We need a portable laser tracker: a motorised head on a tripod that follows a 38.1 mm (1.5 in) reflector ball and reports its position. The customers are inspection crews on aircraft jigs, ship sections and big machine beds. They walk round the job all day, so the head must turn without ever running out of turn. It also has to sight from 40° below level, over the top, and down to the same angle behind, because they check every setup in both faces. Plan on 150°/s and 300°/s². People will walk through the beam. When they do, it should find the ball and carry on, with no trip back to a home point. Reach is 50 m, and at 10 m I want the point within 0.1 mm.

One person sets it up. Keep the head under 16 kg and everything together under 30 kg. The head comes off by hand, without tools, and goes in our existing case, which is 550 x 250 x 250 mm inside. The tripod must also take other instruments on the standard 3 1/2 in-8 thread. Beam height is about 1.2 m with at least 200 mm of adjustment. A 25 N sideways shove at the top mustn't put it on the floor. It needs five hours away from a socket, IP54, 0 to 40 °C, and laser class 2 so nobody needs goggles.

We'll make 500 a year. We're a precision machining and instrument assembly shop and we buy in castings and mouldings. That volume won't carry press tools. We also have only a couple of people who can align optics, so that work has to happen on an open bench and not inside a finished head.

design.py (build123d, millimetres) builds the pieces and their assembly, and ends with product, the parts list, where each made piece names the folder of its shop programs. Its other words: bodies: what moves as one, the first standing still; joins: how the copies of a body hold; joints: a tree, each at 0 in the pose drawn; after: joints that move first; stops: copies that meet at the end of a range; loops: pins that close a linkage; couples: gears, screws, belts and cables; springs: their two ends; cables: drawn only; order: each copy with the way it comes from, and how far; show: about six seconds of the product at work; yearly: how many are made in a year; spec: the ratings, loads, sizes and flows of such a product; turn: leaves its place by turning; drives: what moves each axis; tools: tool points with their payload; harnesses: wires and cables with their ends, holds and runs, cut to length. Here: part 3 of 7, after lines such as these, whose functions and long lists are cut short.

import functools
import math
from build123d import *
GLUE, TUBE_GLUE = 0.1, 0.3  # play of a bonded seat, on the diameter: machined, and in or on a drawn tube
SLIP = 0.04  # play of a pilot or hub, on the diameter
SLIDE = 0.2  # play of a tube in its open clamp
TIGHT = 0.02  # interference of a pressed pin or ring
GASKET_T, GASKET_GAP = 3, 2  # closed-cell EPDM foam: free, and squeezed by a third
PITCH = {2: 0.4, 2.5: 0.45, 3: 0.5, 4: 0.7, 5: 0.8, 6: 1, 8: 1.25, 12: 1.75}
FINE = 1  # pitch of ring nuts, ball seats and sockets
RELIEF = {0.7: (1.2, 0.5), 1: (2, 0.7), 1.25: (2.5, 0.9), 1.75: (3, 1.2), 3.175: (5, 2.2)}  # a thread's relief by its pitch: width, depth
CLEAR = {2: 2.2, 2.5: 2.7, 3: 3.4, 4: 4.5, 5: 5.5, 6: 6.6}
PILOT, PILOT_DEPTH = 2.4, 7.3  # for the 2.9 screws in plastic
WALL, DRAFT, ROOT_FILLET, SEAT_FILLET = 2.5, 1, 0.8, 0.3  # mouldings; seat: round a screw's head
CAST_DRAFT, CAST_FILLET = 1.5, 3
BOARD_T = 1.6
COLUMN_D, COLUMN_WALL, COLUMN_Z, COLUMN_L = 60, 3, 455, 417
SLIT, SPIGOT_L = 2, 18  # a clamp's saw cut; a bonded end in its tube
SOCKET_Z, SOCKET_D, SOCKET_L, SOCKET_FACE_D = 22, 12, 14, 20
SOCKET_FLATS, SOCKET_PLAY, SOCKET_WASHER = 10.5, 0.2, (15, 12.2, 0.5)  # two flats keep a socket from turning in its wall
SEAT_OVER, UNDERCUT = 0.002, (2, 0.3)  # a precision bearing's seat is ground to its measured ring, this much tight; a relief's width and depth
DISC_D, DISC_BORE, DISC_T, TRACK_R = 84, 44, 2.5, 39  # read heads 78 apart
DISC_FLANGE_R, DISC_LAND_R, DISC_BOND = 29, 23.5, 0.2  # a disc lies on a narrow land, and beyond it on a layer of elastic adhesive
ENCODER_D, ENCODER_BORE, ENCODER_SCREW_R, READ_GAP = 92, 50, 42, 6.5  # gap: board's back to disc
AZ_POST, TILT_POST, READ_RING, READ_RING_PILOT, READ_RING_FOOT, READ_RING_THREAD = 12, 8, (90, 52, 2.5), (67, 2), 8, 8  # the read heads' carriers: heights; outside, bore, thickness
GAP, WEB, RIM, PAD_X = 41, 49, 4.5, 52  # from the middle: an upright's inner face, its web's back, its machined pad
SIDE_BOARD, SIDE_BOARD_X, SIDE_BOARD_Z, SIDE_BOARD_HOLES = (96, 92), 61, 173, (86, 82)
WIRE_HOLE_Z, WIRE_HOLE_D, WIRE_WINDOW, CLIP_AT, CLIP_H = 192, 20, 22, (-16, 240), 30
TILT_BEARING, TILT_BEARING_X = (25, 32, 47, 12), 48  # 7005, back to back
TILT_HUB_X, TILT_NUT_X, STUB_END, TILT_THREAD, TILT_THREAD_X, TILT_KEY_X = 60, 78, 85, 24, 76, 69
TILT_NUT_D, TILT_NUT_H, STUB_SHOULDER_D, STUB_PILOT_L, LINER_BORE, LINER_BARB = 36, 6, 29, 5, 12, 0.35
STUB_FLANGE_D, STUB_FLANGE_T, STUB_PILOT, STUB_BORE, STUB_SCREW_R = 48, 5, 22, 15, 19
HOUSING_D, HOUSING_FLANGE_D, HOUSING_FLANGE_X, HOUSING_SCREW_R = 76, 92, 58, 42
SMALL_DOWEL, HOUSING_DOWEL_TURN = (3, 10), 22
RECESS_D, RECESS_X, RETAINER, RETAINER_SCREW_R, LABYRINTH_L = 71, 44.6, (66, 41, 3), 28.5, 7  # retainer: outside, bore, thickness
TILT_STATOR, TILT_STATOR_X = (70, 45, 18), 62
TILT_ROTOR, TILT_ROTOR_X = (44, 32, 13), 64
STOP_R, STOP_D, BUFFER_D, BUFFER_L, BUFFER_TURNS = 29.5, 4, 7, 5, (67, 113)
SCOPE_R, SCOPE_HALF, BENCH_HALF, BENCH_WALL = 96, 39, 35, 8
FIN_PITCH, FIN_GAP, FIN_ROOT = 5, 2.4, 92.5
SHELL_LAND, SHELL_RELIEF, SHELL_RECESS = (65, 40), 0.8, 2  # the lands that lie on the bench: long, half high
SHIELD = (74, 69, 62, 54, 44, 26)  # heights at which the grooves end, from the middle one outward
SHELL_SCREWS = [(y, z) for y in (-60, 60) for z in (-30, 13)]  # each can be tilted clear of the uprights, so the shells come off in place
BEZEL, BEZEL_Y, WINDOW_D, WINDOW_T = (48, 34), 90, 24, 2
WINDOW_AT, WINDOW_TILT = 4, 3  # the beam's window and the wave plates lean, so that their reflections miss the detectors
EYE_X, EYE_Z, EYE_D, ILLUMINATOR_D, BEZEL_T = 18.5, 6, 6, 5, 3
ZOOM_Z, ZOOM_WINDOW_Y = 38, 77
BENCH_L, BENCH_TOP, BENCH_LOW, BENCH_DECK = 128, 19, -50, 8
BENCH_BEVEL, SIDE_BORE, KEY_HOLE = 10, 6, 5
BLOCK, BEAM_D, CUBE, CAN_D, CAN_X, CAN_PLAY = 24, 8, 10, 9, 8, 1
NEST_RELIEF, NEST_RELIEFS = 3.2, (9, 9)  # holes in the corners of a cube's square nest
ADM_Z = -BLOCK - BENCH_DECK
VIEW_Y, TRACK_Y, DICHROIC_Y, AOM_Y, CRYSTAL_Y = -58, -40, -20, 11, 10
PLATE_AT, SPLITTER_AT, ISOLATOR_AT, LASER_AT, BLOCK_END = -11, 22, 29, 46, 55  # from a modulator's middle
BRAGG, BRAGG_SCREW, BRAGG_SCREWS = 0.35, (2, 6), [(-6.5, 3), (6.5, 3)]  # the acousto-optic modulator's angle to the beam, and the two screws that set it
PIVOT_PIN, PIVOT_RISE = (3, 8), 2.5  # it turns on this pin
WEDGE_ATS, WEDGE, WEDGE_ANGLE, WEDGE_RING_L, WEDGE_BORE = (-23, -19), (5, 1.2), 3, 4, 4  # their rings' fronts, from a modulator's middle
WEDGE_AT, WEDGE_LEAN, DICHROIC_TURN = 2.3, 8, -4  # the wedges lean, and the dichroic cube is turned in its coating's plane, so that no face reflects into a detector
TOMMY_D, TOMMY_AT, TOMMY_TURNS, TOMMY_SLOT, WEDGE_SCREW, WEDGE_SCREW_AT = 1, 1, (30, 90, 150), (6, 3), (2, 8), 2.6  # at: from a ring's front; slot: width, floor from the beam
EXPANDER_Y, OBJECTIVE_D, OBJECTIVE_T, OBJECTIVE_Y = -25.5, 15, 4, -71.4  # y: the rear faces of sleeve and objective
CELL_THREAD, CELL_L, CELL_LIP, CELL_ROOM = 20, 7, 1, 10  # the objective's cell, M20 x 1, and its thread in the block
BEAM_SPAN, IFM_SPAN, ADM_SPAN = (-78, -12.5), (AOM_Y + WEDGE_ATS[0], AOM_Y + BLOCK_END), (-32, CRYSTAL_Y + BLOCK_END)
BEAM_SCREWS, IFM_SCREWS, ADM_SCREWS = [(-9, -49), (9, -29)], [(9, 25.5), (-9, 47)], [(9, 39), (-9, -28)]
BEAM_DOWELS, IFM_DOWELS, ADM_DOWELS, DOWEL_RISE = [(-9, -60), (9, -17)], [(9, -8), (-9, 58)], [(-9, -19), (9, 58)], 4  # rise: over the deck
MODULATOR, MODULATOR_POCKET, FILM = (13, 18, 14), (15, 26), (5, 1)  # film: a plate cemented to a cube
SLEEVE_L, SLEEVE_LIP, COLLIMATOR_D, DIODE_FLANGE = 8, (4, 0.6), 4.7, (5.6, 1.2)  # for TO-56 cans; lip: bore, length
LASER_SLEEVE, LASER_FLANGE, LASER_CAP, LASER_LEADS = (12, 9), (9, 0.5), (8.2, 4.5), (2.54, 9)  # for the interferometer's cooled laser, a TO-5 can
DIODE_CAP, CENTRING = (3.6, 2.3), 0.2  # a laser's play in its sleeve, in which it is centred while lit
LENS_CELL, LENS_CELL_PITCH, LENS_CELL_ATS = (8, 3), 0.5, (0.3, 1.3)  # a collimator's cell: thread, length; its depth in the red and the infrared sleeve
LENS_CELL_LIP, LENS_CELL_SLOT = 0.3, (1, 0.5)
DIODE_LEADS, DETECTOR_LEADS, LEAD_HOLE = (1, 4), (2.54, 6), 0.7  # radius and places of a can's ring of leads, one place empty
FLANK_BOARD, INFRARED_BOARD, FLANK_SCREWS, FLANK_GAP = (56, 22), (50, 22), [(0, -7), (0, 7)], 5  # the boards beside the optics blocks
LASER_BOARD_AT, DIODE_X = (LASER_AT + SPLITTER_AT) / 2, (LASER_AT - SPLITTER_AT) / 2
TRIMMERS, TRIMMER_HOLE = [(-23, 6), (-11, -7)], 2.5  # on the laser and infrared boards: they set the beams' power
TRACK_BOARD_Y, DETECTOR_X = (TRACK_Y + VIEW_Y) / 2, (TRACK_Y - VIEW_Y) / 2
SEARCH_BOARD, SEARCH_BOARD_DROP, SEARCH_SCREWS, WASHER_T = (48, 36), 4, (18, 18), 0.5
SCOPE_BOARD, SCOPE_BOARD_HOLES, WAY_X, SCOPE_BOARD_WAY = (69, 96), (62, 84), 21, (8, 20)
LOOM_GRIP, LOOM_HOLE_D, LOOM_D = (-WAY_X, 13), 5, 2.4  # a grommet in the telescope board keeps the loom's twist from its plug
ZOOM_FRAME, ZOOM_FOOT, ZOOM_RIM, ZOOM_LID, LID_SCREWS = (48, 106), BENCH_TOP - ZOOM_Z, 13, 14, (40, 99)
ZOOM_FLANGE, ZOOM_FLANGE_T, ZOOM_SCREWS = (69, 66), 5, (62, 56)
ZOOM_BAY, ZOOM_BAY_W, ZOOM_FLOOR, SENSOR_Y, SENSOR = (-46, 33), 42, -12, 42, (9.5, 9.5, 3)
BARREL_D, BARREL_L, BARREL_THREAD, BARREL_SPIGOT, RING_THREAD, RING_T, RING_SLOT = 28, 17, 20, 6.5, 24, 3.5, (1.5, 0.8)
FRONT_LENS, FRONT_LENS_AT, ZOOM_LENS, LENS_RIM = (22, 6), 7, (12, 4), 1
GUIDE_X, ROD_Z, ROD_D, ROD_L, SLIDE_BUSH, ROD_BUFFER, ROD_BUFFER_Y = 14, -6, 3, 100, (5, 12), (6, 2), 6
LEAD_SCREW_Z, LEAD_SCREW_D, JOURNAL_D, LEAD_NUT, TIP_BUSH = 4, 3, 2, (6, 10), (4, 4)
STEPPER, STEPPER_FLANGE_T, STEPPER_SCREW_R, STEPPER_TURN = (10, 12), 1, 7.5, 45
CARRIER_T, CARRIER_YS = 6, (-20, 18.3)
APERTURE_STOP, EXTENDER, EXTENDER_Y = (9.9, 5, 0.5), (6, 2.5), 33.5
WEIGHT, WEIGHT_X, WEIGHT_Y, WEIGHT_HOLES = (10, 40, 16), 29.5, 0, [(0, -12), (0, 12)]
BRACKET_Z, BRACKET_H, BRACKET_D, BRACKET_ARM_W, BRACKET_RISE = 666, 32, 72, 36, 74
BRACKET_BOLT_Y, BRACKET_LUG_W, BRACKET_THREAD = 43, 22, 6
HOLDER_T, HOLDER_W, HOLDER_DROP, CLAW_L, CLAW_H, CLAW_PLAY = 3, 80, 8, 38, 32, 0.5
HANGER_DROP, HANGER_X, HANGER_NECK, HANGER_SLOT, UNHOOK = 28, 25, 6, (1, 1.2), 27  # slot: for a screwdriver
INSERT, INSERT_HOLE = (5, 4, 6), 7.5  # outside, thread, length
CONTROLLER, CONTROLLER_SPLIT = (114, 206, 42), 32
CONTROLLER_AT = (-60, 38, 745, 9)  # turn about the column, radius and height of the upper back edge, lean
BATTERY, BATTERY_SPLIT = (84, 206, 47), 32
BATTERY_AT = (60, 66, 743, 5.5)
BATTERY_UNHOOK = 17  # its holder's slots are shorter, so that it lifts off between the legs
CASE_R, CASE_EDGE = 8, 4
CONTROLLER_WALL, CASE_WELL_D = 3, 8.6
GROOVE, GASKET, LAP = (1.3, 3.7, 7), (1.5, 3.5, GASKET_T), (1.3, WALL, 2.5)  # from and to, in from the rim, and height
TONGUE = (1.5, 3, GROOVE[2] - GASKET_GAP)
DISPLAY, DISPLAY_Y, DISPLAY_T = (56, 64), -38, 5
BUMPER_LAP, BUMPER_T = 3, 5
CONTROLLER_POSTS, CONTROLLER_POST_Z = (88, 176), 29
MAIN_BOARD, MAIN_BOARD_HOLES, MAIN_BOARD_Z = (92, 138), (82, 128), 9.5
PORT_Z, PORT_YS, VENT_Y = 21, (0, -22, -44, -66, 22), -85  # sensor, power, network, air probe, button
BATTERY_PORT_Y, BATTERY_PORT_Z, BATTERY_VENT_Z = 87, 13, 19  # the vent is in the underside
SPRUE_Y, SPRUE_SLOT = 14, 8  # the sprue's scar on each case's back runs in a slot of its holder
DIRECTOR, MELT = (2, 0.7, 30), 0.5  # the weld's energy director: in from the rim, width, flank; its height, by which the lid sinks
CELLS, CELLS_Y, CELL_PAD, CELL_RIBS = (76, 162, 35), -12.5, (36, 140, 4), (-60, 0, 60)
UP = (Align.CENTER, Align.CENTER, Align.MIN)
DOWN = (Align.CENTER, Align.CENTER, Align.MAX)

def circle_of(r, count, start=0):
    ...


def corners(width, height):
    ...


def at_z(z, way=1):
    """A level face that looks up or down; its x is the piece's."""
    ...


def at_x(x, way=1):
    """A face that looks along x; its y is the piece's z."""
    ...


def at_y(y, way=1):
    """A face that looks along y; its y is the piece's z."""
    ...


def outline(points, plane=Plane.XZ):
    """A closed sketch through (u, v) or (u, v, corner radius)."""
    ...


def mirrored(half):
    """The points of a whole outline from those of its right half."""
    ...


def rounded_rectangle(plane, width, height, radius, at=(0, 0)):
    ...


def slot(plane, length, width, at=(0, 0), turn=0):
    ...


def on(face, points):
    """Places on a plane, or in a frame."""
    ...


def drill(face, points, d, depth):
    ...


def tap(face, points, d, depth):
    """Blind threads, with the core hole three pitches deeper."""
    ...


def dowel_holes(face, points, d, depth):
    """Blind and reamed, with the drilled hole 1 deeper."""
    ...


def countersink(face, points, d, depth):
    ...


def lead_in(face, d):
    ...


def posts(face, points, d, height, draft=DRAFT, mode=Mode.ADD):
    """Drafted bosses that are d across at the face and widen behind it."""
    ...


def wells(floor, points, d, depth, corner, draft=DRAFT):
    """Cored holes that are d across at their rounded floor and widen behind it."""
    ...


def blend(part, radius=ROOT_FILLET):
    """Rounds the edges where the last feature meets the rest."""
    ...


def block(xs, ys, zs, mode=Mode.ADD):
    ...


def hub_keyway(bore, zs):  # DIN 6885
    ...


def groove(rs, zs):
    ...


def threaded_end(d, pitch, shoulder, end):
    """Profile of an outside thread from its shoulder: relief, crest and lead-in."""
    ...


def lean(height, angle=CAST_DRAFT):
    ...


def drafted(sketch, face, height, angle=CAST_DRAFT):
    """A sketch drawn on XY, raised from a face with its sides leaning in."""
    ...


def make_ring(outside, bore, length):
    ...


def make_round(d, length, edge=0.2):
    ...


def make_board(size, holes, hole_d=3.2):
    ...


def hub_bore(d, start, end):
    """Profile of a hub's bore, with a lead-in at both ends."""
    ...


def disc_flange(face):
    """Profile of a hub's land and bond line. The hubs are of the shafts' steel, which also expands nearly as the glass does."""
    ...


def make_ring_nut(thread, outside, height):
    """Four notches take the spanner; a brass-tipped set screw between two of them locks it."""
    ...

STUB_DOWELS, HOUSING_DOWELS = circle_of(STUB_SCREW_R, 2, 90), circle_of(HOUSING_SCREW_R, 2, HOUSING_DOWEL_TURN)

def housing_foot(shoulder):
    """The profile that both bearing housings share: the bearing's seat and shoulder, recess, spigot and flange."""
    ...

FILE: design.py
def make_motor_housing():
    """The preload spring slides its bearing into place, where it is bonded without play."""
    bore, can, end = (TILT_STATOR[0] + GLUE) / 2, HOUSING_D / 2, TILT_STATOR_X + TILT_STATOR[2]
    with BuildPart() as housing:
        revolve(outline([*housing_foot(TILT_BEARING_X - 1), (can, HOUSING_FLANGE_X), (can, end, 0.5), (bore + 0.5, end), (bore, end - 1), (bore, TILT_STATOR_X),
                         (bore - 2, TILT_STATOR_X), (bore - 2, TILT_HUB_X)]))
        drill(at_z(HOUSING_FLANGE_X), circle_of(HOUSING_SCREW_R, 4, 45), CLEAR[4], HOUSING_FLANGE_X - PAD_X)
        drill(at_z(HOUSING_FLANGE_X), HOUSING_DOWELS, SMALL_DOWEL[0] + TIGHT / 2, HOUSING_FLANGE_X - PAD_X)
        drill(at_z(TILT_HUB_X), [circle_of(STOP_R, 1, turn)[0] for turn in BUFFER_TURNS], STOP_D - TIGHT, TILT_HUB_X - RECESS_X)
    return housing.part


def make_encoder_housing():
    pilot = (READ_RING_PILOT[0] - SLIP) / 2
    with BuildPart() as housing:
        revolve(outline(housing_foot(TILT_BEARING_X) + [(pilot, HOUSING_FLANGE_X), (pilot, TILT_HUB_X)]))
        drill(at_z(HOUSING_FLANGE_X), circle_of(HOUSING_SCREW_R, 4, 45), CLEAR[4], HOUSING_FLANGE_X - PAD_X)
        drill(at_z(HOUSING_FLANGE_X), HOUSING_DOWELS, SMALL_DOWEL[0] + TIGHT / 2, HOUSING_FLANGE_X - PAD_X)
        drill(at_z(HOUSING_FLANGE_X), circle_of(ENCODER_SCREW_R, 4), 3, HOUSING_FLANGE_X - PAD_X)
        tap(at_z(TILT_HUB_X), circle_of(RETAINER_SCREW_R, 4), 3, 7)
    return housing.part


def make_bearing_retainer():
    with BuildPart() as retainer:
        add(make_ring(*RETAINER))
        countersink(at_z(RETAINER[2]), circle_of(RETAINER_SCREW_R, 4), 3, RETAINER[2])
    return retainer.part


def make_rotor_hub():
    seat, nose = (TILT_ROTOR[1] - GLUE) / 2, TILT_BEARING[1] / 2 - 0.5
    with BuildPart() as hub:
        revolve(outline([(nose, TILT_HUB_X), (nose, TILT_HUB_X + 1), (18, TILT_HUB_X + 1, 0.5), (18, TILT_ROTOR_X), (seat, TILT_ROTOR_X), (seat, TILT_NUT_X - 0.5), (seat - 0.5, TILT_NUT_X),
                         *hub_bore(TILT_BEARING[0], TILT_NUT_X, TILT_HUB_X)]))
        for z in (TILT_ROTOR_X, TILT_ROTOR_X + 7):  # glue grooves
            groove((seat - UNDERCUT[1], seat), (z, z + UNDERCUT[0]))
        hub_keyway(TILT_BEARING[0], (TILT_HUB_X, TILT_NUT_X))
    return hub.part


def make_tilt_disc_hub():
    seat, nose, face = DISC_BORE / 2 - 0.1, TILT_BEARING[1] / 2 - 0.5, HOUSING_FLANGE_X + TILT_POST + READ_GAP + DISC_T
    with BuildPart() as hub:
        revolve(outline([(nose, TILT_HUB_X), (nose, face - 5, 1), (seat - 0.5, face - 5), (seat, face - 4.5), (seat, face), *disc_flange(face), (DISC_FLANGE_R, TILT_NUT_X, 0.5),
                         *hub_bore(TILT_BEARING[0], TILT_NUT_X, TILT_HUB_X)]))
        groove((seat - UNDERCUT[1], seat), (face - 1, face))  # clears the glass's edge
        hub_keyway(TILT_BEARING[0], (TILT_HUB_X, TILT_NUT_X))
    return hub.part


def make_tilt_nut():  # M24 x 1
    return make_ring_nut(TILT_THREAD, TILT_NUT_D, TILT_NUT_H)


def make_tilt_labyrinth():
    return make_ring(RECESS_D - GLUE, RECESS_D - 4, LABYRINTH_L)


def make_side_board():
    """The wires from the yoke's middle come to its front through a window."""
    with BuildPart() as board:
        add(make_board(SIDE_BOARD, SIDE_BOARD_HOLES))
        extrude(rounded_rectangle(Plane.XY, WIRE_WINDOW, WIRE_WINDOW, 5, (0, WIRE_HOLE_Z - SIDE_BOARD_Z)), BOARD_T, mode=Mode.SUBTRACT)
    return board.part


# ======== Telescope
def scope_drum(radius, shoulder, edge, half):
    """Half a drum about x, toward -y, with a crowned rim and bevelled sides."""
    x, r = shoulder
    with BuildPart() as drum:
        with BuildSketch(Plane.XZ) as profile:
            with BuildLine():
                Polyline((x, r), (half, edge), (half, 0), (-half, 0), (-half, edge), (-x, r))
                ThreePointArc((-x, r), (0, radius), (x, r))
            make_face()
            fillet(profile.vertices().filter_by_position(Axis.Y, edge - 1, radius), 3)
        revolve(axis=Axis.X, revolution_arc=180)
    return drum.part


@functools.cache
def shell_form(front):
    """A half of the drum as it is cast."""
    with BuildPart() as room:
        add(scope_drum(SCOPE_R - 7, (27, SCOPE_R - 8), 78, BENCH_HALF + SHELL_RELIEF))
        for side in (1, -1):
            block(sorted((side * (BENCH_HALF - SHELL_RELIEF), side * SCOPE_HALF)), (-SCOPE_R, 0), (-SHELL_LAND[1], SHELL_LAND[1]), Mode.SUBTRACT)
        if front:  # pads behind the two apertures
            pad, boss = at_y(5 - BEZEL_Y).location, BEZEL_Y - ZOOM_WINDOW_Y - 2
            extrude(pad * outline(mirrored([(SCOPE_HALF, -10), (SCOPE_HALF, 5), (27, 0, CAST_FILLET)])), SHELL_LAND[1], both=True, mode=Mode.SUBTRACT)
            pad *= Pos(0, ZOOM_Z)
            revolve(pad * outline([(0, boss), (18, boss), (18 + lean(boss, 12), 0, 2), (23, 0), (23, -10), (0, -10)]), pad.z_axis, mode=Mode.SUBTRACT)
    with BuildPart() as grooves:
        for k in range(1 - len(SHIELD), len(SHIELD)):
            x0, x1 = k * FIN_PITCH - FIN_GAP / 2, k * FIN_PITCH + FIN_GAP / 2
            revolve(outline([(x0, FIN_ROOT, 0.8), (x1, FIN_ROOT, 0.8), (x1, SCOPE_R + 1), (x0, SCOPE_R + 1)]), Axis.X, 180)
            if front:
                block((x0 - 1, x1 + 1), (-2 * SCOPE_R, 0), (-SHIELD[abs(k)], SHIELD[abs(k)]), Mode.SUBTRACT)
    with BuildPart() as shell:
        add(scope_drum(SCOPE_R, (29, SCOPE_R - 2), 81, SCOPE_HALF))
        add([room.part, grooves.part], mode=Mode.SUBTRACT)
        if front:
            well, r = at_y(-ZOOM_WINDOW_Y - WINDOW_T, -1).location * Pos(0, ZOOM_Z), WINDOW_D / 2 + 2
            revolve(well * outline([(0, 0), (r, 0, 1), (r + lean(18, 15), 18), (0, 18)]), well.z_axis, mode=Mode.SUBTRACT)
    return shell.part


def scope_shell(front):
    with BuildPart() as shell:
        add(shell_form(front))
        block((-BENCH_HALF - SLIP, BENCH_HALF + SLIP), (-SHELL_LAND[0], 0), (-SHELL_LAND[1], SHELL_LAND[1]), Mode.SUBTRACT)
        drill(at_x(SCOPE_HALF), [(0, 0)], STUB_FLANGE_D + 0.4, 2 * SCOPE_HALF)
        drill(at_x(SCOPE_HALF) if front else at_x(-SCOPE_HALF, -1), [(0, -STOP_R)], STOP_D + 0.4, SCOPE_HALF)
        for way in (1, -1):
            side = at_x(way * SCOPE_HALF, way)
            countersink(side, [(way * y, z) for y, z in SHELL_SCREWS[:2]], 3, 5)
            drill(side, [(0, 0)], RECESS_D + 1, SHELL_RECESS)  # laps over the labyrinth ring
    return shell.part


def make_front_shell():
    with BuildPart() as shell:
        add(scope_shell(True))
        extrude(rounded_rectangle(at_y(-BEZEL_Y, -1), BEZEL[0] + 0.2, BEZEL[1] + 0.2, 8.1), 10, mode=Mode.SUBTRACT)
        extrude(rounded_rectangle(at_y(-BEZEL_Y, -1), BEZEL[0] - 4, BEZEL[1] - 8, 4), -8, mode=Mode.SUBTRACT)
        drill(at_y(-ZOOM_WINDOW_Y), [(0, ZOOM_Z)], WINDOW_D + GLUE, WINDOW_T)
        drill(at_y(-ZOOM_WINDOW_Y, -1), [(0, ZOOM_Z)], WINDOW_D - 3, 5)
    return shell.part


def make_rear_shell():
    return scope_shell(False)


WINDOW_SEAT = Pos(0, 0, WINDOW_AT) * Rot(WINDOW_TILT, 0, 0)


def make_bezel():
    """z points along the beam."""
    with BuildPart() as bezel:
        extrude(rounded_rectangle(Plane.XY, *BEZEL, 8), BEZEL_T)
        revolve(outline([(0, BEZEL_T), (15, BEZEL_T), (14, 7), (0, 7)]))
        drill(WINDOW_SEAT * Rot(180, 0, 0), [(0, 0)], WINDOW_D + 3 * GLUE, 2 * WINDOW_T)
        Hole(WINDOW_D / 2 - 1.5)
        drill(at_z(BEZEL_T), [(-EYE_X, EYE_Z), (EYE_X, EYE_Z)], EYE_D + GLUE, BEZEL_T)
        drill(at_z(BEZEL_T), [(-EYE_X, -EYE_Z), (EYE_X, -EYE_Z)], ILLUMINATOR_D + GLUE, BEZEL_T)
    return bezel.part


def make_window():  # the glass alone: a coater gives both faces their anti-reflection layers
    with BuildPart() as pane:
        Cylinder(WINDOW_D / 2, WINDOW_T, align=UP)
    return pane.part


def make_telescope_board():
    with BuildPart() as board:
        add(make_board(SCOPE_BOARD, SCOPE_BOARD_HOLES, 2.7))
        extrude(rounded_rectangle(Plane.XY, *SCOPE_BOARD_WAY, 3, (WAY_X, 0)), BOARD_T, mode=Mode.SUBTRACT)
        drill(at_z(BOARD_T), [LOOM_GRIP], LOOM_HOLE_D, BOARD_T)
    return board.part


def leads_of(ring, x=0):
    return [(x + u, v) for u, v in circle_of(*ring)[:-1]]


def flank_board(leads, size=FLANK_BOARD):
    """Its screws have play, so that it is centred on the beam and then locked."""
    with BuildPart() as board:
        extrude(rounded_rectangle(Plane.XY, *size, 2), BOARD_T)
        drill(at_z(BOARD_T), FLANK_SCREWS, 3.2, BOARD_T)
        drill(at_z(BOARD_T), leads, LEAD_HOLE, BOARD_T)
    return board.part


def make_laser_board():
    return flank_board(leads_of(LASER_LEADS, DIODE_X) + leads_of(DIODE_LEADS, -DIODE_X))


def make_infrared_board():
    return flank_board(leads_of(DIODE_LEADS, DIODE_X) + leads_of(DIODE_LEADS, -DIODE_X), INFRARED_BOARD)


def make_tracking_board():
    return flank_board(leads_of(DETECTOR_LEADS, DETECTOR_X))


def make_search_board():
    """Stands round the beam, on the front of the beam block."""
    with BuildPart() as board:
        extrude(rounded_rectangle(Plane.XY, *SEARCH_BOARD, 3, (0, -SEARCH_BOARD_DROP)), BOARD_T)
        drill(at_z(BOARD_T), [(0, 0)], OBJECTIVE_D - 2 * LENS_RIM, BOARD_T)
        drill(at_z(BOARD_T), corners(*SEARCH_SCREWS), CLEAR[2.5], BOARD_T)
    return board.part


def make_bench():
    """An H section: the deck carries the optics, the cheeks take the stub shafts."""
    y, inner, deck = BENCH_L / 2, BENCH_HALF - BENCH_WALL, -BLOCK / 2
    with BuildPart() as bench:
        extrude(outline(mirrored([(y - BENCH_BEVEL, BENCH_LOW), (y, BENCH_LOW + BENCH_BEVEL), (y, BENCH_TOP)]), Plane.YZ), BENCH_HALF, both=True)
        block((-inner, inner), (-y, y), (deck, BENCH_TOP), Mode.SUBTRACT)
        block((-inner, inner), (-y, y), (BENCH_LOW, deck - BENCH_DECK), Mode.SUBTRACT)
        drill(at_x(BENCH_HALF), [(0, 0)], STUB_PILOT, 2 * BENCH_HALF)
        for way in (1, -1):
            lead_in(at_x(way * BENCH_HALF, way), STUB_PILOT)
            drill(at_x(way * BENCH_HALF, way), circle_of(STUB_SCREW_R, 4, 45), 4, BENCH_WALL)
            drill(at_x(way * BENCH_HALF, way), SHELL_SCREWS, 3, BENCH_WALL)
            drill(at_x(way * BENCH_HALF, way), [(y, z) for z, y in STUB_DOWELS], SMALL_DOWEL[0] - TIGHT, BENCH_WALL)
        drill(at_x(BENCH_HALF), [(0, -STOP_R)], STOP_D - TIGHT, BENCH_WALL)
        drill(at_z(deck), BEAM_SCREWS + IFM_SCREWS + ADM_SCREWS, 3, BENCH_DECK)
        drill(at_z(deck), BEAM_DOWELS + IFM_DOWELS + ADM_DOWELS, SMALL_DOWEL[0] - TIGHT, BENCH_DECK)
        drill(at_z(deck), [(0, DICHROIC_Y)], BEAM_D, BENCH_DECK)
        for x in (-WAY_X, WAY_X):  # ways for the wires
            extrude(rounded_rectangle(at_z(deck), 12, 40, 5, (x, 0)), -BENCH_DECK, mode=Mode.SUBTRACT)
        drill(at_x(BENCH_HALF), [(TRACK_BOARD_Y, z) for _, z in FLANK_SCREWS], KEY_HOLE, BENCH_WALL)  # for the key that locks the position detector
        drill(at_x(-inner), [(CRYSTAL_Y + sum(WEDGE_ATS) / 2 + WEDGE_SCREW_AT, ADM_Z)], 2 * WEDGE_RING_L, BENCH_WALL)  # and the distance meter's wedges
        for (along, up), way, y, z in zip(TRIMMERS, (1, -1), (AOM_Y, CRYSTAL_Y), (0, ADM_Z)):
            drill(at_x(max(way * inner, way * BENCH_HALF)), [(y + LASER_BOARD_AT + along, z + way * up)], TRIMMER_HOLE, BENCH_WALL)
        tap(at_z(BENCH_TOP), corners(*ZOOM_SCREWS), 3, 8)
        tap(at_z(BENCH_LOW, -1), corners(*SCOPE_BOARD_HOLES), 2.5, 8)
    return bench.part


def flank(y, way, gap=0):
    """A face beside an optics block; its x is the block's y."""
    return Pos(0, y, 0) * at_x(way * (BLOCK / 2 + gap), way).location * Rot(0, 0, 90 - 90 * way)


DICHROIC_PLACE = Pos(0, DICHROIC_Y) * Location((0, 0, 0), (0, 1, 1), DICHROIC_TURN)
WEDGE_SEAT = Pos(0, 0, WEDGE_AT) * Rot(WEDGE_LEAN, 0, 0)


def cube_nest(place):
    """A square well whose walls set a cube's or a prism's angle."""
    floor = place * at_z(-CUBE / 2, -1).location
    with Locations(floor):
        Box(CUBE + GLUE, CUBE + GLUE, BLOCK, align=DOWN, mode=Mode.SUBTRACT)
    drill(floor, corners(*NEST_RELIEFS), NEST_RELIEF, BLOCK)


def optic_block(span, cubes, cans, seat, board, screws, dowels, up=1):
    """A bar round a beam along y, with nests for cubes, and on its flanks (y, side) seats for cans and threads for a board. "up" points away from the deck."""
    half = BLOCK / 2
    with BuildPart() as bar:
        block((-half, half), span, (-half, half))
        drill(at_y(span[1]), [(0, 0)], BEAM_D, span[1] - span[0])
        for y in cubes:
            cube_nest(Pos(0, y))
        for can in cans:
            drill(flank(*can), [(0, 0)], seat, half - CAN_X)
            drill(flank(*can), [(0, 0)], SIDE_BORE, half)
        tap(flank(*board), FLANK_SCREWS, 2.5, 6.5)
        drill(at_z(half), screws, CLEAR[3], BLOCK)
        dowel_holes(at_z(-up * half, -up), [(x, -up * y) for x, y in dowels], SMALL_DOWEL[0] + TIGHT / 2, DOWEL_RISE + 0.5)
    return bar.part


def make_beam_block():
    front = at_y(BEAM_SPAN[0], -1)
    with BuildPart() as bar:
        add(optic_block(BEAM_SPAN, (VIEW_Y, TRACK_Y), [(VIEW_Y, 1), (TRACK_Y, 1)], CAN_D + CAN_PLAY, (TRACK_BOARD_Y, 1), BEAM_SCREWS, BEAM_DOWELS))
        cube_nest(DICHROIC_PLACE)
        drill(front, [(0, 0)], CELL_THREAD, CELL_ROOM)
        drill(front, [(0, 0)], CELL_THREAD - FINE, CELL_ROOM + 2 * FINE)
        drill(at_y(BEAM_SPAN[1]), [(0, 0)], CAN_D + SLIP, BEAM_SPAN[1] - EXPANDER_Y + SLEEVE_L)
        tap(front, corners(*SEARCH_SCREWS), 2.5, 7)
        drill(Plane.XY, [(0, DICHROIC_Y)], BEAM_D - 1, BLOCK)
    return bar.part

def laser_block(span, y, way, screws, dowels, cubes=(), cans=()):
    """The laser shines in from one flank: fold mirror, isolator, splitter, the modulator at y, and the two wedges. The return leaves by the same flank."""
    stations, wedges, (width, floor) = [y + SPLITTER_AT, y + LASER_AT], y + WEDGE_ATS[0], TOMMY_SLOT
    with BuildPart() as bar:
        add(optic_block(span, [*cubes, *stations], [*cans, *[(at, way) for at in stations]], CAN_D + GLUE, (y + LASER_BOARD_AT, way), screws, dowels, way))
        extrude(rounded_rectangle(at_z(-CUBE / 2), *MODULATOR_POCKET, 3.5, (0, y - 1)), BLOCK, mode=Mode.SUBTRACT)
        drill(at_y(y + ISOLATOR_AT, -1), [(0, 0)], CAN_D + GLUE, BLOCK_END - ISOLATOR_AT)
        drill(flank(y + LASER_AT, way), [(0, 0)], LASER_SLEEVE[0] + SLIP, BLOCK / 2 - CAN_X + LASER_SLEEVE[1] - SLEEVE_L)
        drill(flank(y, 1), [(0, 0)], SIDE_BORE, BLOCK / 2)  # for the modulator's lead
        drill(at_y(span[0], -1), [(0, 0)], CAN_D + SLIP, wedges + 2 * WEDGE_RING_L - span[0])
        drill(flank(y + WEDGE_SCREW_AT, -1), [(at, 0) for at in WEDGE_ATS], WEDGE_SCREW[0], BLOCK / 2)
        block((-BLOCK, BLOCK), (wedges, wedges + width), sorted((way * floor, way * BLOCK)), Mode.SUBTRACT)
    return bar.part


def make_interferometer_block():
    with BuildPart() as bar:
        add(laser_block(IFM_SPAN, AOM_Y, 1, IFM_SCREWS, IFM_DOWELS, cans=[(AOM_Y + SPLITTER_AT, -1)]))
        drill(Plane.XY, [(0, AOM_Y)], PIVOT_PIN[0] - TIGHT, BLOCK / 2)
        drill(flank(AOM_Y, -1), BRAGG_SCREWS, BRAGG_SCREW[0], BLOCK / 2)
    return bar.part


def make_distance_meter_block():
    return laser_block(ADM_SPAN, CRYSTAL_Y, -1, ADM_SCREWS, ADM_DOWELS, cubes=[DICHROIC_Y])


def make_wedge_ring():
    """A pin in its cross holes turns it, and a set screw then locks it."""
    with BuildPart() as ring:
        add(make_round(CAN_D, WEDGE_RING_L))
        Hole(WEDGE_BORE / 2)
        drill(WEDGE_SEAT * Rot(180, 0, 0), [(0, 0)], WEDGE[0] + GLUE, WEDGE_RING_L)
        for turn in TOMMY_TURNS:
            drill(Rot(0, 0, turn) * at_x(CAN_D / 2).location, [(0, TOMMY_AT)], TOMMY_D, CAN_D)
    return ring.part


def make_objective_cell():
    """z points along the beam. It is turned by its slots until the beam leaves parallel, and locked with lacquer."""
    with BuildPart() as cell:
        add(make_round(CELL_THREAD, CELL_L, 0.5))
        Hole(OBJECTIVE_D / 2 - LENS_RIM)
        drill(at_z(CELL_L), [(0, 0)], OBJECTIVE_D + SLIP, CELL_L - CELL_LIP)
        with Locations((0, 0, CELL_L)):
            Box(CELL_THREAD, *RING_SLOT, align=DOWN, mode=Mode.SUBTRACT)
    return cell.part


def make_collimator_cell():
    """A key in its slots screws the lens into focus."""
    d, length = LENS_CELL
    with BuildPart() as cell:
        add(make_round(d, length))
        Hole(SLEEVE_LIP[0] / 2)
        drill(at_z(length), [(0, 0)], COLLIMATOR_D + SLIP, length - LENS_CELL_LIP)
        Box(d, *LENS_CELL_SLOT, align=UP, mode=Mode.SUBTRACT)
    return cell.part


def laser_sleeve(flange, cap):
    """The laser is lit in it on the bench: its collimator is screwed into focus from the front, the can is centred, and both are then bonded."""
    length, room = LASER_SLEEVE[1], flange[1] + cap[1] + CENTRING
    with BuildPart() as sleeve:
        add(make_round(*LASER_SLEEVE, 0.3))
        drill(at_z(0, -1), [(0, 0)], LENS_CELL[0], length - room)
        drill(at_z(0, -1), [(0, 0)], LENS_CELL[0] - LENS_CELL_PITCH, length - room + 3 * LENS_CELL_PITCH)
        drill(at_z(length), [(0, 0)], cap[0] + CENTRING, room)
        drill(at_z(length), [(0, 0)], flange[0] + CENTRING, flange[1])
    return sleeve.part


def make_laser_sleeve():
    """It also leads the cooler's heat into the block."""
    return laser_sleeve(LASER_FLANGE, LASER_CAP)


def make_infrared_sleeve():
    """This laser's can is its anode, at 5 V: the sleeve is anodised all over, and so insulates it from the block."""
    return laser_sleeve(DIODE_FLANGE, DIODE_CAP)


def make_diode_sleeve():
    """Holds a photodiode or the pinhole behind its lens, which lies on the lip."""
    with BuildPart() as sleeve:
        add(make_round(CAN_D, SLEEVE_L, 0.3))
        Hole(SLEEVE_LIP[0] / 2)
        drill(at_z(SLEEVE_L), [(0, 0)], COLLIMATOR_D + SLIP, SLEEVE_L - SLEEVE_LIP[1])
        drill(at_z(SLEEVE_L), [(0, 0)], DIODE_FLANGE[0] + SLIP, DIODE_FLANGE[1])
    return sleeve.part


# ======== Zoom camera
STEPPER_SEATS = [at_y(ZOOM_FRAME[1] / 2, -1).location * Pos(side * GUIDE_X, LEAD_SCREW_Z) * Rot(0, 0, -side * STEPPER_TURN) for side in (1, -1)]
STEPPER_SCREWS = circle_of(STEPPER_SCREW_R, 2)
WEIGHT_SCREWS = [(x, WEIGHT_Y + y) for x in (-WEIGHT_X, WEIGHT_X) for _, y in WEIGHT_HOLES]


def guides(z):
    return [(GUIDE_X, z), (-GUIDE_X, z)]


def make_zoom_frame():
    """A trough for two guide rods and two lead screws. Behind it a mirror turns the light up to the sensor."""
    end, (fore, aft), flange = ZOOM_FRAME[1] / 2, ZOOM_BAY, at_z(ZOOM_FOOT + ZOOM_FLANGE_T)
    with BuildPart() as frame:
        with Locations((0, 0, ZOOM_FOOT)):
            Box(*ZOOM_FRAME, ZOOM_RIM - ZOOM_FOOT, align=UP)
        wing = [(ZOOM_FRAME[0] / 2, end), (ZOOM_FRAME[0] / 2, ZOOM_FLANGE[1] / 2, 6.5), (ZOOM_FLANGE[0] / 2, ZOOM_FLANGE[1] / 2, 3)]
        extrude(outline(mirrored([(x, -y, *r) for x, y, *r in wing] + wing[::-1]), flange), ZOOM_FLANGE_T, dir=(0, 0, -1))
        with Locations(*on(at_z(ZOOM_RIM), corners(*LID_SCREWS))):
            Cylinder(3, ZOOM_LID - ZOOM_RIM, align=UP)
        extrude(rounded_rectangle(at_z(ZOOM_FLOOR), ZOOM_BAY_W, aft - fore, 4.5, (0, (fore + aft) / 2)), ZOOM_RIM - ZOOM_FLOOR, mode=Mode.SUBTRACT)
        cube_nest(Pos(0, SENSOR_Y))
        drill(at_y(-end, -1), [(0, 0)], BARREL_THREAD, end + fore)
        drill(at_y(-end, -1), guides(LEAD_SCREW_Z), TIP_BUSH[0] + GLUE, end + fore)
        drill(at_y(end), guides(ROD_Z), ROD_D + GLUE, 2 * end)
        drill(at_y(end), guides(LEAD_SCREW_Z), LEAD_NUT[0] + GLUE, end - aft + 1)
        drill(at_y(end), [(0, 0)], EXTENDER[0] + GLUE, end - aft)
        for seat in STEPPER_SEATS:
            tap(seat * Rot(180, 0, 0), STEPPER_SCREWS, 2, 5)
        tap(at_z(ZOOM_LID), corners(*LID_SCREWS), 2.5, 5.5)
        drill(flange, corners(*ZOOM_SCREWS), CLEAR[3], ZOOM_FLANGE_T)
        drill(flange, WEIGHT_SCREWS, 3, ZOOM_FLANGE_T)
    return frame.part


def make_lens_barrel():
    """z points forward from the frame's face."""
    r, seat, lens_top = BARREL_D / 2, (FRONT_LENS[0] + GLUE) / 2, FRONT_LENS_AT + FRONT_LENS[1]
    clear, throat, relief = FRONT_LENS[0] / 2 - LENS_RIM, BARREL_THREAD / 2 - 2, RELIEF[FINE][0]
    outside = [*threaded_end(BARREL_THREAD, FINE, 0, -BARREL_SPIGOT)[::-1], (r - 0.5, 0), (r, 0.5), (r, BARREL_L - 0.5), (r - 0.5, BARREL_L)]
    inside = [(seat, BARREL_L), (seat, FRONT_LENS_AT), (clear, FRONT_LENS_AT), (clear, FRONT_LENS_AT - 1), (throat, 0), (throat, -BARREL_SPIGOT)]
    with BuildPart() as barrel:
        revolve(outline(outside + inside))
        drill(at_z(BARREL_L), [(0, 0)], RING_THREAD, BARREL_L - lens_top)
        groove((seat, RING_THREAD / 2 + 0.15), (lens_top - relief, lens_top))
    return barrel.part


def make_lens_ring():
    with BuildPart() as ring:
        add(make_round(RING_THREAD, RING_T, 0.5))
        Hole(FRONT_LENS[0] / 2 - LENS_RIM)
        with Locations((0, 0, RING_T)):
            Box(RING_THREAD, *RING_SLOT, align=DOWN, mode=Mode.SUBTRACT)
    return ring.part


def make_lens_carrier():
    """Seen from the front: a long bush on one rod guides it, a fork on the other keeps it from turning; its top edge trips the home sensor."""
    side, prong, shoulder = GUIDE_X + 4.5, 4, ZOOM_LENS[0] / 2 + 2.5
    plan = [(-side, ROD_Z - prong, 1), (side, ROD_Z - prong, 3), (side, ZOOM_LID - 3, 1), (-shoulder, ZOOM_LID - 3, 8), (-shoulder, ROD_Z + prong, 3.5), (-side, ROD_Z + prong, 1)]
    with BuildPart() as carrier:
        extrude(outline(plan, Plane.XY), CARRIER_T / 2, both=True)
        Hole(ZOOM_LENS[0] / 2 - LENS_RIM)
        drill(at_z(CARRIER_T / 2), [(0, 0)], ZOOM_LENS[0] + SLIP, ZOOM_LENS[1])
        drill(at_z(CARRIER_T / 2), [(GUIDE_X, ROD_Z)], SLIDE_BUSH[0] + SLIP, CARRIER_T)
        drill(at_z(CARRIER_T / 2), [(GUIDE_X, LEAD_SCREW_Z)], LEAD_NUT[0] + GLUE, CARRIER_T)
        extrude(slot(Plane.XY, 14, ROD_D + SLIP, (-side, ROD_Z)), CARRIER_T, both=True, mode=Mode.SUBTRACT)
    return carrier.part


def make_zoom_board():
    return make_board(ZOOM_FRAME, LID_SCREWS, CLEAR[2.5])


def make_balance_weight():
    with BuildPart() as weight:
        Box(*WEIGHT, align=UP)
        drill(at_z(WEIGHT[2]), WEIGHT_HOLES, CLEAR[3], WEIGHT[2])
    return weight.part


# ======== Controller, battery and their bracket
def case_place(size, at):
    turn, radius, top, lean = at
    return Rot(0, 0, turn) * Pos(0, -radius, top) * Rot(90 - lean, 0, 0) * Pos(0, -size[1] / 2, 0)


def holder_screws(size, at):
    """Where a holder is screwed to the bracket, in the frame of its case."""
    y = round(size[1] / 2 - (at[2] - BRACKET_Z) / math.cos(math.radians(at[3])))
    return [(u, y + v) for u, v in corners(26, 16)]


def port(size, split, way, y, z):
    """A place on a case's drafted side."""
    return Pos(way * size[0] / 2, y, split) * Rot(0, way * DRAFT, 0) * Pos(0, 0, z - split) * at_x(0, way).location


CONTROLLER_PORTS = [port(CONTROLLER, CONTROLLER_SPLIT, -1, y, PORT_Z) for y in PORT_YS]
BUTTON_PORT, BATTERY_PORT = CONTROLLER_PORTS[-1], port(BATTERY, BATTERY_SPLIT, 1, BATTERY_PORT_Y, BATTERY_PORT_Z)
VENT_PORT = Rot(0, 0, -90) * port(BATTERY[1::-1], BATTERY_SPLIT, 1, 0, BATTERY_VENT_Z)


def bracket_pad(size, at):
    """The face of the bracket that a holder lies on."""
    return Pos(0, 0, -BRACKET_Z) * case_place(size, at) * Pos(0, 0, -HOLDER_T)


def bracket_form(pad_stock=0.0):
    """The bracket as cast, before its bore: a ring with its lug, and an arm for each holder."""
    with BuildSketch(at_z(-BRACKET_H / 2)) as plan:
        Circle(BRACKET_D / 2)
        Rectangle(BRACKET_LUG_W, BRACKET_BOLT_Y + 8, align=(Align.CENTER, Align.MIN))
        for at in (CONTROLLER_AT, BATTERY_AT):
            Rectangle(BRACKET_ARM_W, 85, at[0], align=(Align.CENTER, Align.MAX))
        fillet([v for v in plan.vertices() if math.hypot(v.X, v.Y) < BRACKET_D], 1.5)
    with BuildPart() as form:
        extrude(plan.sketch, BRACKET_H)
        extrude(Rot(0, 0, BATTERY_AT[0]) * rounded_rectangle(Plane.XY, BRACKET_ARM_W, 52, 4, (0, -58)), BRACKET_RISE)
        for size, at in ((CONTROLLER, CONTROLLER_AT), (BATTERY, BATTERY_AT)):
            split(bisect_by=Plane(bracket_pad(size, at)).offset(pad_stock), keep=Keep.BOTTOM)
        fillet(form.edges().sort_by_distance((*circle_of(BRACKET_D / 2, 1, BATTERY_AT[0] - 90)[0], BRACKET_H / 2))[:3], 1.5)
        add(bracket_pocket(), mode=Mode.SUBTRACT)
    return form.part


def bracket_pocket():
    with BuildPart() as pocket:
        extrude(Rot(0, 0, BATTERY_AT[0]) * rounded_rectangle(at_y(-39, -1), BRACKET_ARM_W - 10, BRACKET_RISE - 22, 5, (0, BRACKET_RISE / 2 + 6)), 120)
        fillet(pocket.faces().sort_by_distance((0, 0, BRACKET_RISE / 2))[0].edges(), 2)
    return pocket.part


def make_bracket():
    """A slit ring on the column, with a leaning pad for each holder."""
    with BuildPart() as bracket:
        add(bracket_form())
        for size, at in ((CONTROLLER, CONTROLLER_AT), (BATTERY, BATTERY_AT)):
            tap(bracket_pad(size, at), holder_screws(size, at), 3, 9)
        Hole((COLUMN_D + SLIDE) / 2)
        block((-SLIT / 2, SLIT / 2), (0, BRACKET_D), (-BRACKET_H, BRACKET_H), Mode.SUBTRACT)
        drill(at_x(BRACKET_LUG_W / 2), [(BRACKET_BOLT_Y, 0)], CLEAR[BRACKET_THREAD], BRACKET_LUG_W / 2)
        drill(at_x(0), [(BRACKET_BOLT_Y, 0)], BRACKET_THREAD, BRACKET_LUG_W / 2)
    return bracket.part


def hangers(size):
    return [(x, size[1] / 2 - HANGER_DROP) for x in (-HANGER_X, HANGER_X)]


def hook_plate(size, at, lift=UNHOOK):
    """The case hangs by its two studs in the open slots, whose mouths are flared."""
    top, low, width = size[1] / 2 - HOLDER_DROP - UNHOOK + lift, holder_screws(size, at)[0][1] - 10, HANGER_NECK + 0.4
    with BuildPart() as plate:
        extrude(outline(mirrored([(HOLDER_W / 2, low, 6), (HOLDER_W / 2, top)]), Plane.XY), HOLDER_T, dir=(0, 0, -1))
        for x, y in hangers(size):
            extrude(slot(Plane.XY, 2 * (top - y) + HANGER_NECK, width, (x, top), 90), -HOLDER_T, mode=Mode.SUBTRACT)
            extrude(Pos(x, top) * outline(mirrored([(width / 2, -4), (width / 2 + 2, 0)]), Plane.XY), HOLDER_T, dir=(0, 0, -1), mode=Mode.SUBTRACT)
        extrude(slot(Plane.XY, 2 * (SPRUE_Y + lift - low) + SPRUE_SLOT, SPRUE_SLOT, (0, low), 90), -HOLDER_T, mode=Mode.SUBTRACT)
        countersink(Plane.XY, holder_screws(size, at), 3, HOLDER_T)
    return plate.part


def make_controller_holder():
    x, root = CONTROLLER[0] / 2 + CLAW_PLAY, HOLDER_W / 2
    claw = [(root, 0), (x, 0, HOLDER_T), (x, CLAW_L), (x + HOLDER_T, CLAW_L), (x + HOLDER_T, -HOLDER_T, 2 * HOLDER_T), (root, -HOLDER_T)]
    with BuildPart() as holder:
        extrude(outline(claw, at_y(CONTROLLER[1] / 2 - HOLDER_DROP, -1)), CLAW_H, dir=(0, -1, 0))
        fillet(holder.edges().filter_by(Axis.X).group_by(Axis.Z)[-1], HOLDER_T)
        mirror(about=Plane.YZ)
        add(hook_plate(CONTROLLER, CONTROLLER_AT))
    return holder.part


def make_battery_holder():
    return hook_plate(BATTERY, BATTERY_AT, BATTERY_UNHOOK)


def case_prism(size, inset, start, end):
    """The case's outline, so far in from the rim at the start, drafted toward the end."""
    plan = rounded_rectangle(Plane.XY, size[0] - 2 * inset, size[1] - 2 * inset, CASE_R - inset)
    return drafted(plan, at_z(start, 1 if end > start else -1), abs(end - start), DRAFT)


def tub(size, rim, floor, edge, inset=0.0):
    """A drafted block from its rim to its floor, whose edge is rounded."""
    with BuildPart() as form:
        add(case_prism(size, inset, rim, floor))
        fillet(form.edges().group_by(Axis.Z)[-1 if floor > rim else 0], edge)
    return form.part


def rim_band(size, rim, outer, inner, height):
    """A drafted tongue that stands on the rim, or the groove that takes one."""
    with BuildPart() as band:
        add(case_prism(size, outer, rim, rim + height))
        add(case_prism(size, inner - lean(height, DRAFT), rim + height, rim), mode=Mode.SUBTRACT)
    return band.part


def rib(z, length, at, height, turn=0, way=-1, mode=Mode.ADD):
    """Its crest lies at z; it widens toward the wall that it stands on."""
    add(drafted(slot(Plane.XY, length, 1.3, (at[0], way * at[1]), turn), at_z(z, way), height, -0.5 * DRAFT), mode=mode)


def port_hole(place):
    """Has two flats for a socket, and is round for the button and the vent."""
    with BuildSketch(place) as hole:
        Circle((SOCKET_D + SOCKET_PLAY) / 2)
        if place not in (BUTTON_PORT, VENT_PORT):
            Rectangle(SOCKET_FLATS + SOCKET_PLAY, 2 * SOCKET_D, mode=Mode.INTERSECT)
    return hole.sketch


def case_back(size, rim, wall, tongue, nose, ports):
    top = INSERT_HOLE + 2
    with BuildPart() as back:
        add(tub(size, rim, 0, CASE_EDGE))
        add(tub(size, rim, wall, CASE_EDGE - wall, wall), mode=Mode.SUBTRACT)
        add(rim_band(size, rim, *tongue))
        fillet(back.faces().filter_by(Plane.XY).sort_by(Axis.Z)[-2].inner_wires()[0].edges(), wall / 4)
        fillet(back.faces().filter_by(Plane.XY).sort_by(Axis.Z)[-1].outer_wire().edges(), nose)
        posts(at_z(top), hangers(size), 9.5, top - wall / 2)  # blind bosses for the hanger studs' inserts
        blend(back)
        for place in ports:
            extrude(port_hole(place), wall + 1, both=True, mode=Mode.SUBTRACT)
        wells(at_z(INSERT_HOLE), hangers(size), INSERT[0], INSERT_HOLE, ROOT_FILLET, draft=0)
    return back.part


def make_controller_back():
    floor, screws = CONTROLLER_WALL, corners(*CONTROLLER_POSTS)
    with BuildPart() as back:
        add(case_back(CONTROLLER, CONTROLLER_SPLIT, CONTROLLER_WALL, TONGUE, CONTROLLER_WALL / 4, CONTROLLER_PORTS))
        for x, y in screws:  # they tie the screw wells to the wall
            rib(CONTROLLER_POST_Z - 6, 8, (x + math.copysign(7.5, x), y), CONTROLLER_POST_Z - 5 - floor)
            blend(back)
        posts(at_z(CONTROLLER_POST_Z), screws, CASE_WELL_D + 4, CONTROLLER_POST_Z - floor / 2)
        blend(back)
        posts(at_z(MAIN_BOARD_Z), corners(*MAIN_BOARD_HOLES), 6, MAIN_BOARD_Z - floor / 2)
        blend(back)
        wells(at_z(CONTROLLER_POST_Z - WALL), screws, CASE_WELL_D, CONTROLLER_POST_Z, ROOT_FILLET)
        drill(at_z(CONTROLLER_POST_Z), screws, CLEAR[3], WALL)
        wells(at_z(MAIN_BOARD_Z - PILOT_DEPTH), corners(*MAIN_BOARD_HOLES), PILOT, -PILOT_DEPTH, ROOT_FILLET, draft=0)
        drill(at_z(floor), [(0, VENT_Y)], SOCKET_D + SOCKET_PLAY, floor)
    return back.part


def make_controller_front():
    rim, top, bosses = CONTROLLER_SPLIT, CONTROLLER[2], corners(*CONTROLLER_POSTS)
    roof = top - CONTROLLER_WALL
    with BuildPart() as gasket_groove:
        add(rim_band(CONTROLLER, rim, *GROOVE))
        fillet(gasket_groove.edges().group_by(Axis.Z)[-1], ROOT_FILLET)
    with BuildPart() as front:
        add(tub(CONTROLLER, rim, top, CASE_EDGE))
        add([tub(CONTROLLER, rim, roof, ROOT_FILLET, GROOVE[1] + 1.3), gasket_groove.part], mode=Mode.SUBTRACT)
        fillet(front.faces().group_by(Axis.Z)[0].wires().sort_by(SortBy.LENGTH)[-2].edges(), CONTROLLER_WALL / 4)
        for y in (12, 52):
            rib(roof - 4, CONTROLLER[0] - 18, (0, y), 5, way=1)
            blend(front)
        posts(at_z(CONTROLLER_POST_Z, -1), bosses, 6.4, roof + 1 - CONTROLLER_POST_Z)
        blend(front)
        wells(at_z(roof), bosses, PILOT - 0.1, roof - CONTROLLER_POST_Z, ROOT_FILLET, 0.6)
        extrude(rounded_rectangle(at_z(top), *DISPLAY, 2, (0, DISPLAY_Y)), -CONTROLLER_WALL, mode=Mode.SUBTRACT)
    return front.part


def make_controller_gasket():
    (width, height, _), (outer, inner, thickness) = CONTROLLER, GASKET
    with BuildPart() as gasket:
        for inset, mode in ((outer, Mode.ADD), (inner, Mode.SUBTRACT)):
            extrude(rounded_rectangle(Plane.XY, width - 2 * inset, height - 2 * inset, CASE_R - inset), thickness / 2, both=True, mode=mode)
    return gasket.part


def make_controller_board():
    return make_board(MAIN_BOARD, MAIN_BOARD_HOLES)


def make_bumper():
    """A rubber frame round one end of the controller."""
    width, height, depth = CONTROLLER
    root = at_y(height / 2 - BUMPER_LAP)
    with BuildPart() as bumper:
        extrude(rounded_rectangle(root, width + 1, depth + 2, 5, (0, depth / 2)), BUMPER_T)
        fillet(bumper.edges().group_by(Axis.Y)[-1], 1.5)
        extrude(rounded_rectangle(root, width - 10, depth - 7, 3, (0, depth / 2)), BUMPER_T, mode=Mode.SUBTRACT)
        for face in (0, depth):
            add(tub(CONTROLLER, CONTROLLER_SPLIT, face, CASE_EDGE), mode=Mode.SUBTRACT)
    return bumper.part


def energy_director():  # drawn before it melts
    """A sharp ridge all round the battery's tongue, in which the weld begins."""
    middle, width, flank = DIRECTOR
    with BuildPart() as ridge:
        for side, mode in ((1, Mode.ADD), (-1, Mode.SUBTRACT)):
            inset = middle - side * width / 2
            plan = rounded_rectangle(Plane.XY, BATTERY[0] - 2 * inset, BATTERY[1] - 2 * inset, CASE_R - inset)
            add(drafted(plan, at_z(BATTERY_SPLIT + LAP[2] - MELT), MELT, side * flank), mode=mode)
    return ridge.part


def make_battery_back():
    with BuildPart() as back:
        add([case_back(BATTERY, BATTERY_SPLIT, WALL, (*LAP[:2], LAP[2] - MELT), 0.2, [BATTERY_PORT, VENT_PORT]), energy_director()])
        for end in (-1, 1):  # ribs that place the cells
            rib(WALL + 6, 32, (0, CELLS_Y + end * (CELLS[1] / 2 + 1.6)), 7)
            blend(back)
    return back.part


def battery_lid(inset=0.0):
    """The lid's form: a flat middle between two broad facets."""
    width, height, top = BATTERY
    half = [(width / 2 + 1, 0), (width / 2 + 1, top - 8 - inset), (14, top - inset, 20)]
    with BuildPart() as form:
        add(case_prism(BATTERY, inset, BATTERY_SPLIT, top + 1))
        extrude(outline(mirrored(half)), height, both=True, mode=Mode.INTERSECT)
        fillet([e for e in form.edges() if e.bounding_box().min.Z > BATTERY_SPLIT + 1 and (abs(e.center().X) > 30 or abs(e.center().Y) > 30)], 3.5 - inset)
    return form.part


def make_battery_front():
    """Its step is welded ultrasonically to the back's tongue: the director melts until the lip meets the rim, which seals the cells in."""
    with BuildPart() as room:
        add(battery_lid(WALL))
        for y in CELL_RIBS:  # they squeeze the pad by a third
            rib(WALL + CELLS[2] + CELL_PAD[2] * GASKET_GAP / GASKET_T, CELL_PAD[0], (0, CELLS_Y + y), 15, way=1, mode=Mode.SUBTRACT)
            blend(room)
    with BuildPart() as front:
        add(battery_lid())
        add(room.part, mode=Mode.SUBTRACT)
        add(rim_band(BATTERY, BATTERY_SPLIT, LAP[0] - 0.1, 2 * WALL, LAP[2]), mode=Mode.SUBTRACT)
        split(bisect_by=at_z(BATTERY_SPLIT + MELT))
        lip, step = front.faces().filter_by(Plane.XY).filter_by(lambda face: face.inner_wires()).sort_by(Axis.Z)
        fillet(lip.inner_wires()[0].edges() + step.outer_wire().edges(), WALL / 4)
    return front.part


def make_cell_pad():
    with BuildPart() as pad:
        extrude(rounded_rectangle(Plane.XY, *CELL_PAD[:2], 3), CELL_PAD[2])
    return pad.part


def make_hanger_stud():
    neck, (_, d, length), (width, depth) = HOLDER_T + CLAW_PLAY, INSERT, HANGER_SLOT
    top = neck + 2.5
    with BuildPart() as stud:
        revolve(outline([(0, -length), *threaded_end(d, PITCH[d], 0, -length)[::-1], (HANGER_NECK / 2, 0), (HANGER_NECK / 2, neck), (5, neck), (5.5, neck + 0.5), (5.5, top, 1), (0, top)]))
        block((-6, 6), (-width / 2, width / 2), (top - depth, top), Mode.SUBTRACT)
    return stud.part


# ======== Bought parts
def hexagon(z, across, way=1):
    with BuildSketch(at_z(z, way)) as sketch:
        RegularPolygon(across / 2, 6, major_radius=False)
    return sketch.sketch


def shank(d, length):
    tip = min(0.12 * d, 0.6)
    return [(0, -length), (d / 2 - tip, -length), (d / 2, tip - length)]


@functools.cache
def make_cap_screw(d, length):
    head, key = {2: (3.8, 1.5), 2.5: (4.5, 2), 3: (5.5, 2.5), 4: (7, 3), 5: (8.5, 4), 6: (10, 5)}[d]
    with BuildPart() as screw:
        revolve(outline(shank(d, length) + [(d / 2, 0), (head / 2, 0), (head / 2, 0.9 * d), (head / 2 - 0.09 * d, d), (0, d)]))
        extrude(hexagon(d, key), -0.55 * d, mode=Mode.SUBTRACT)
    return screw.part


@functools.cache
def make_countersunk_screw(d, length):
    with BuildPart() as screw:
        revolve(outline(shank(d, length) + [(d / 2, -0.62 * d), (1.12 * d, 0), (0, 0)]))
        extrude(hexagon(0, 2), -0.44 * d, mode=Mode.SUBTRACT)
    return screw.part
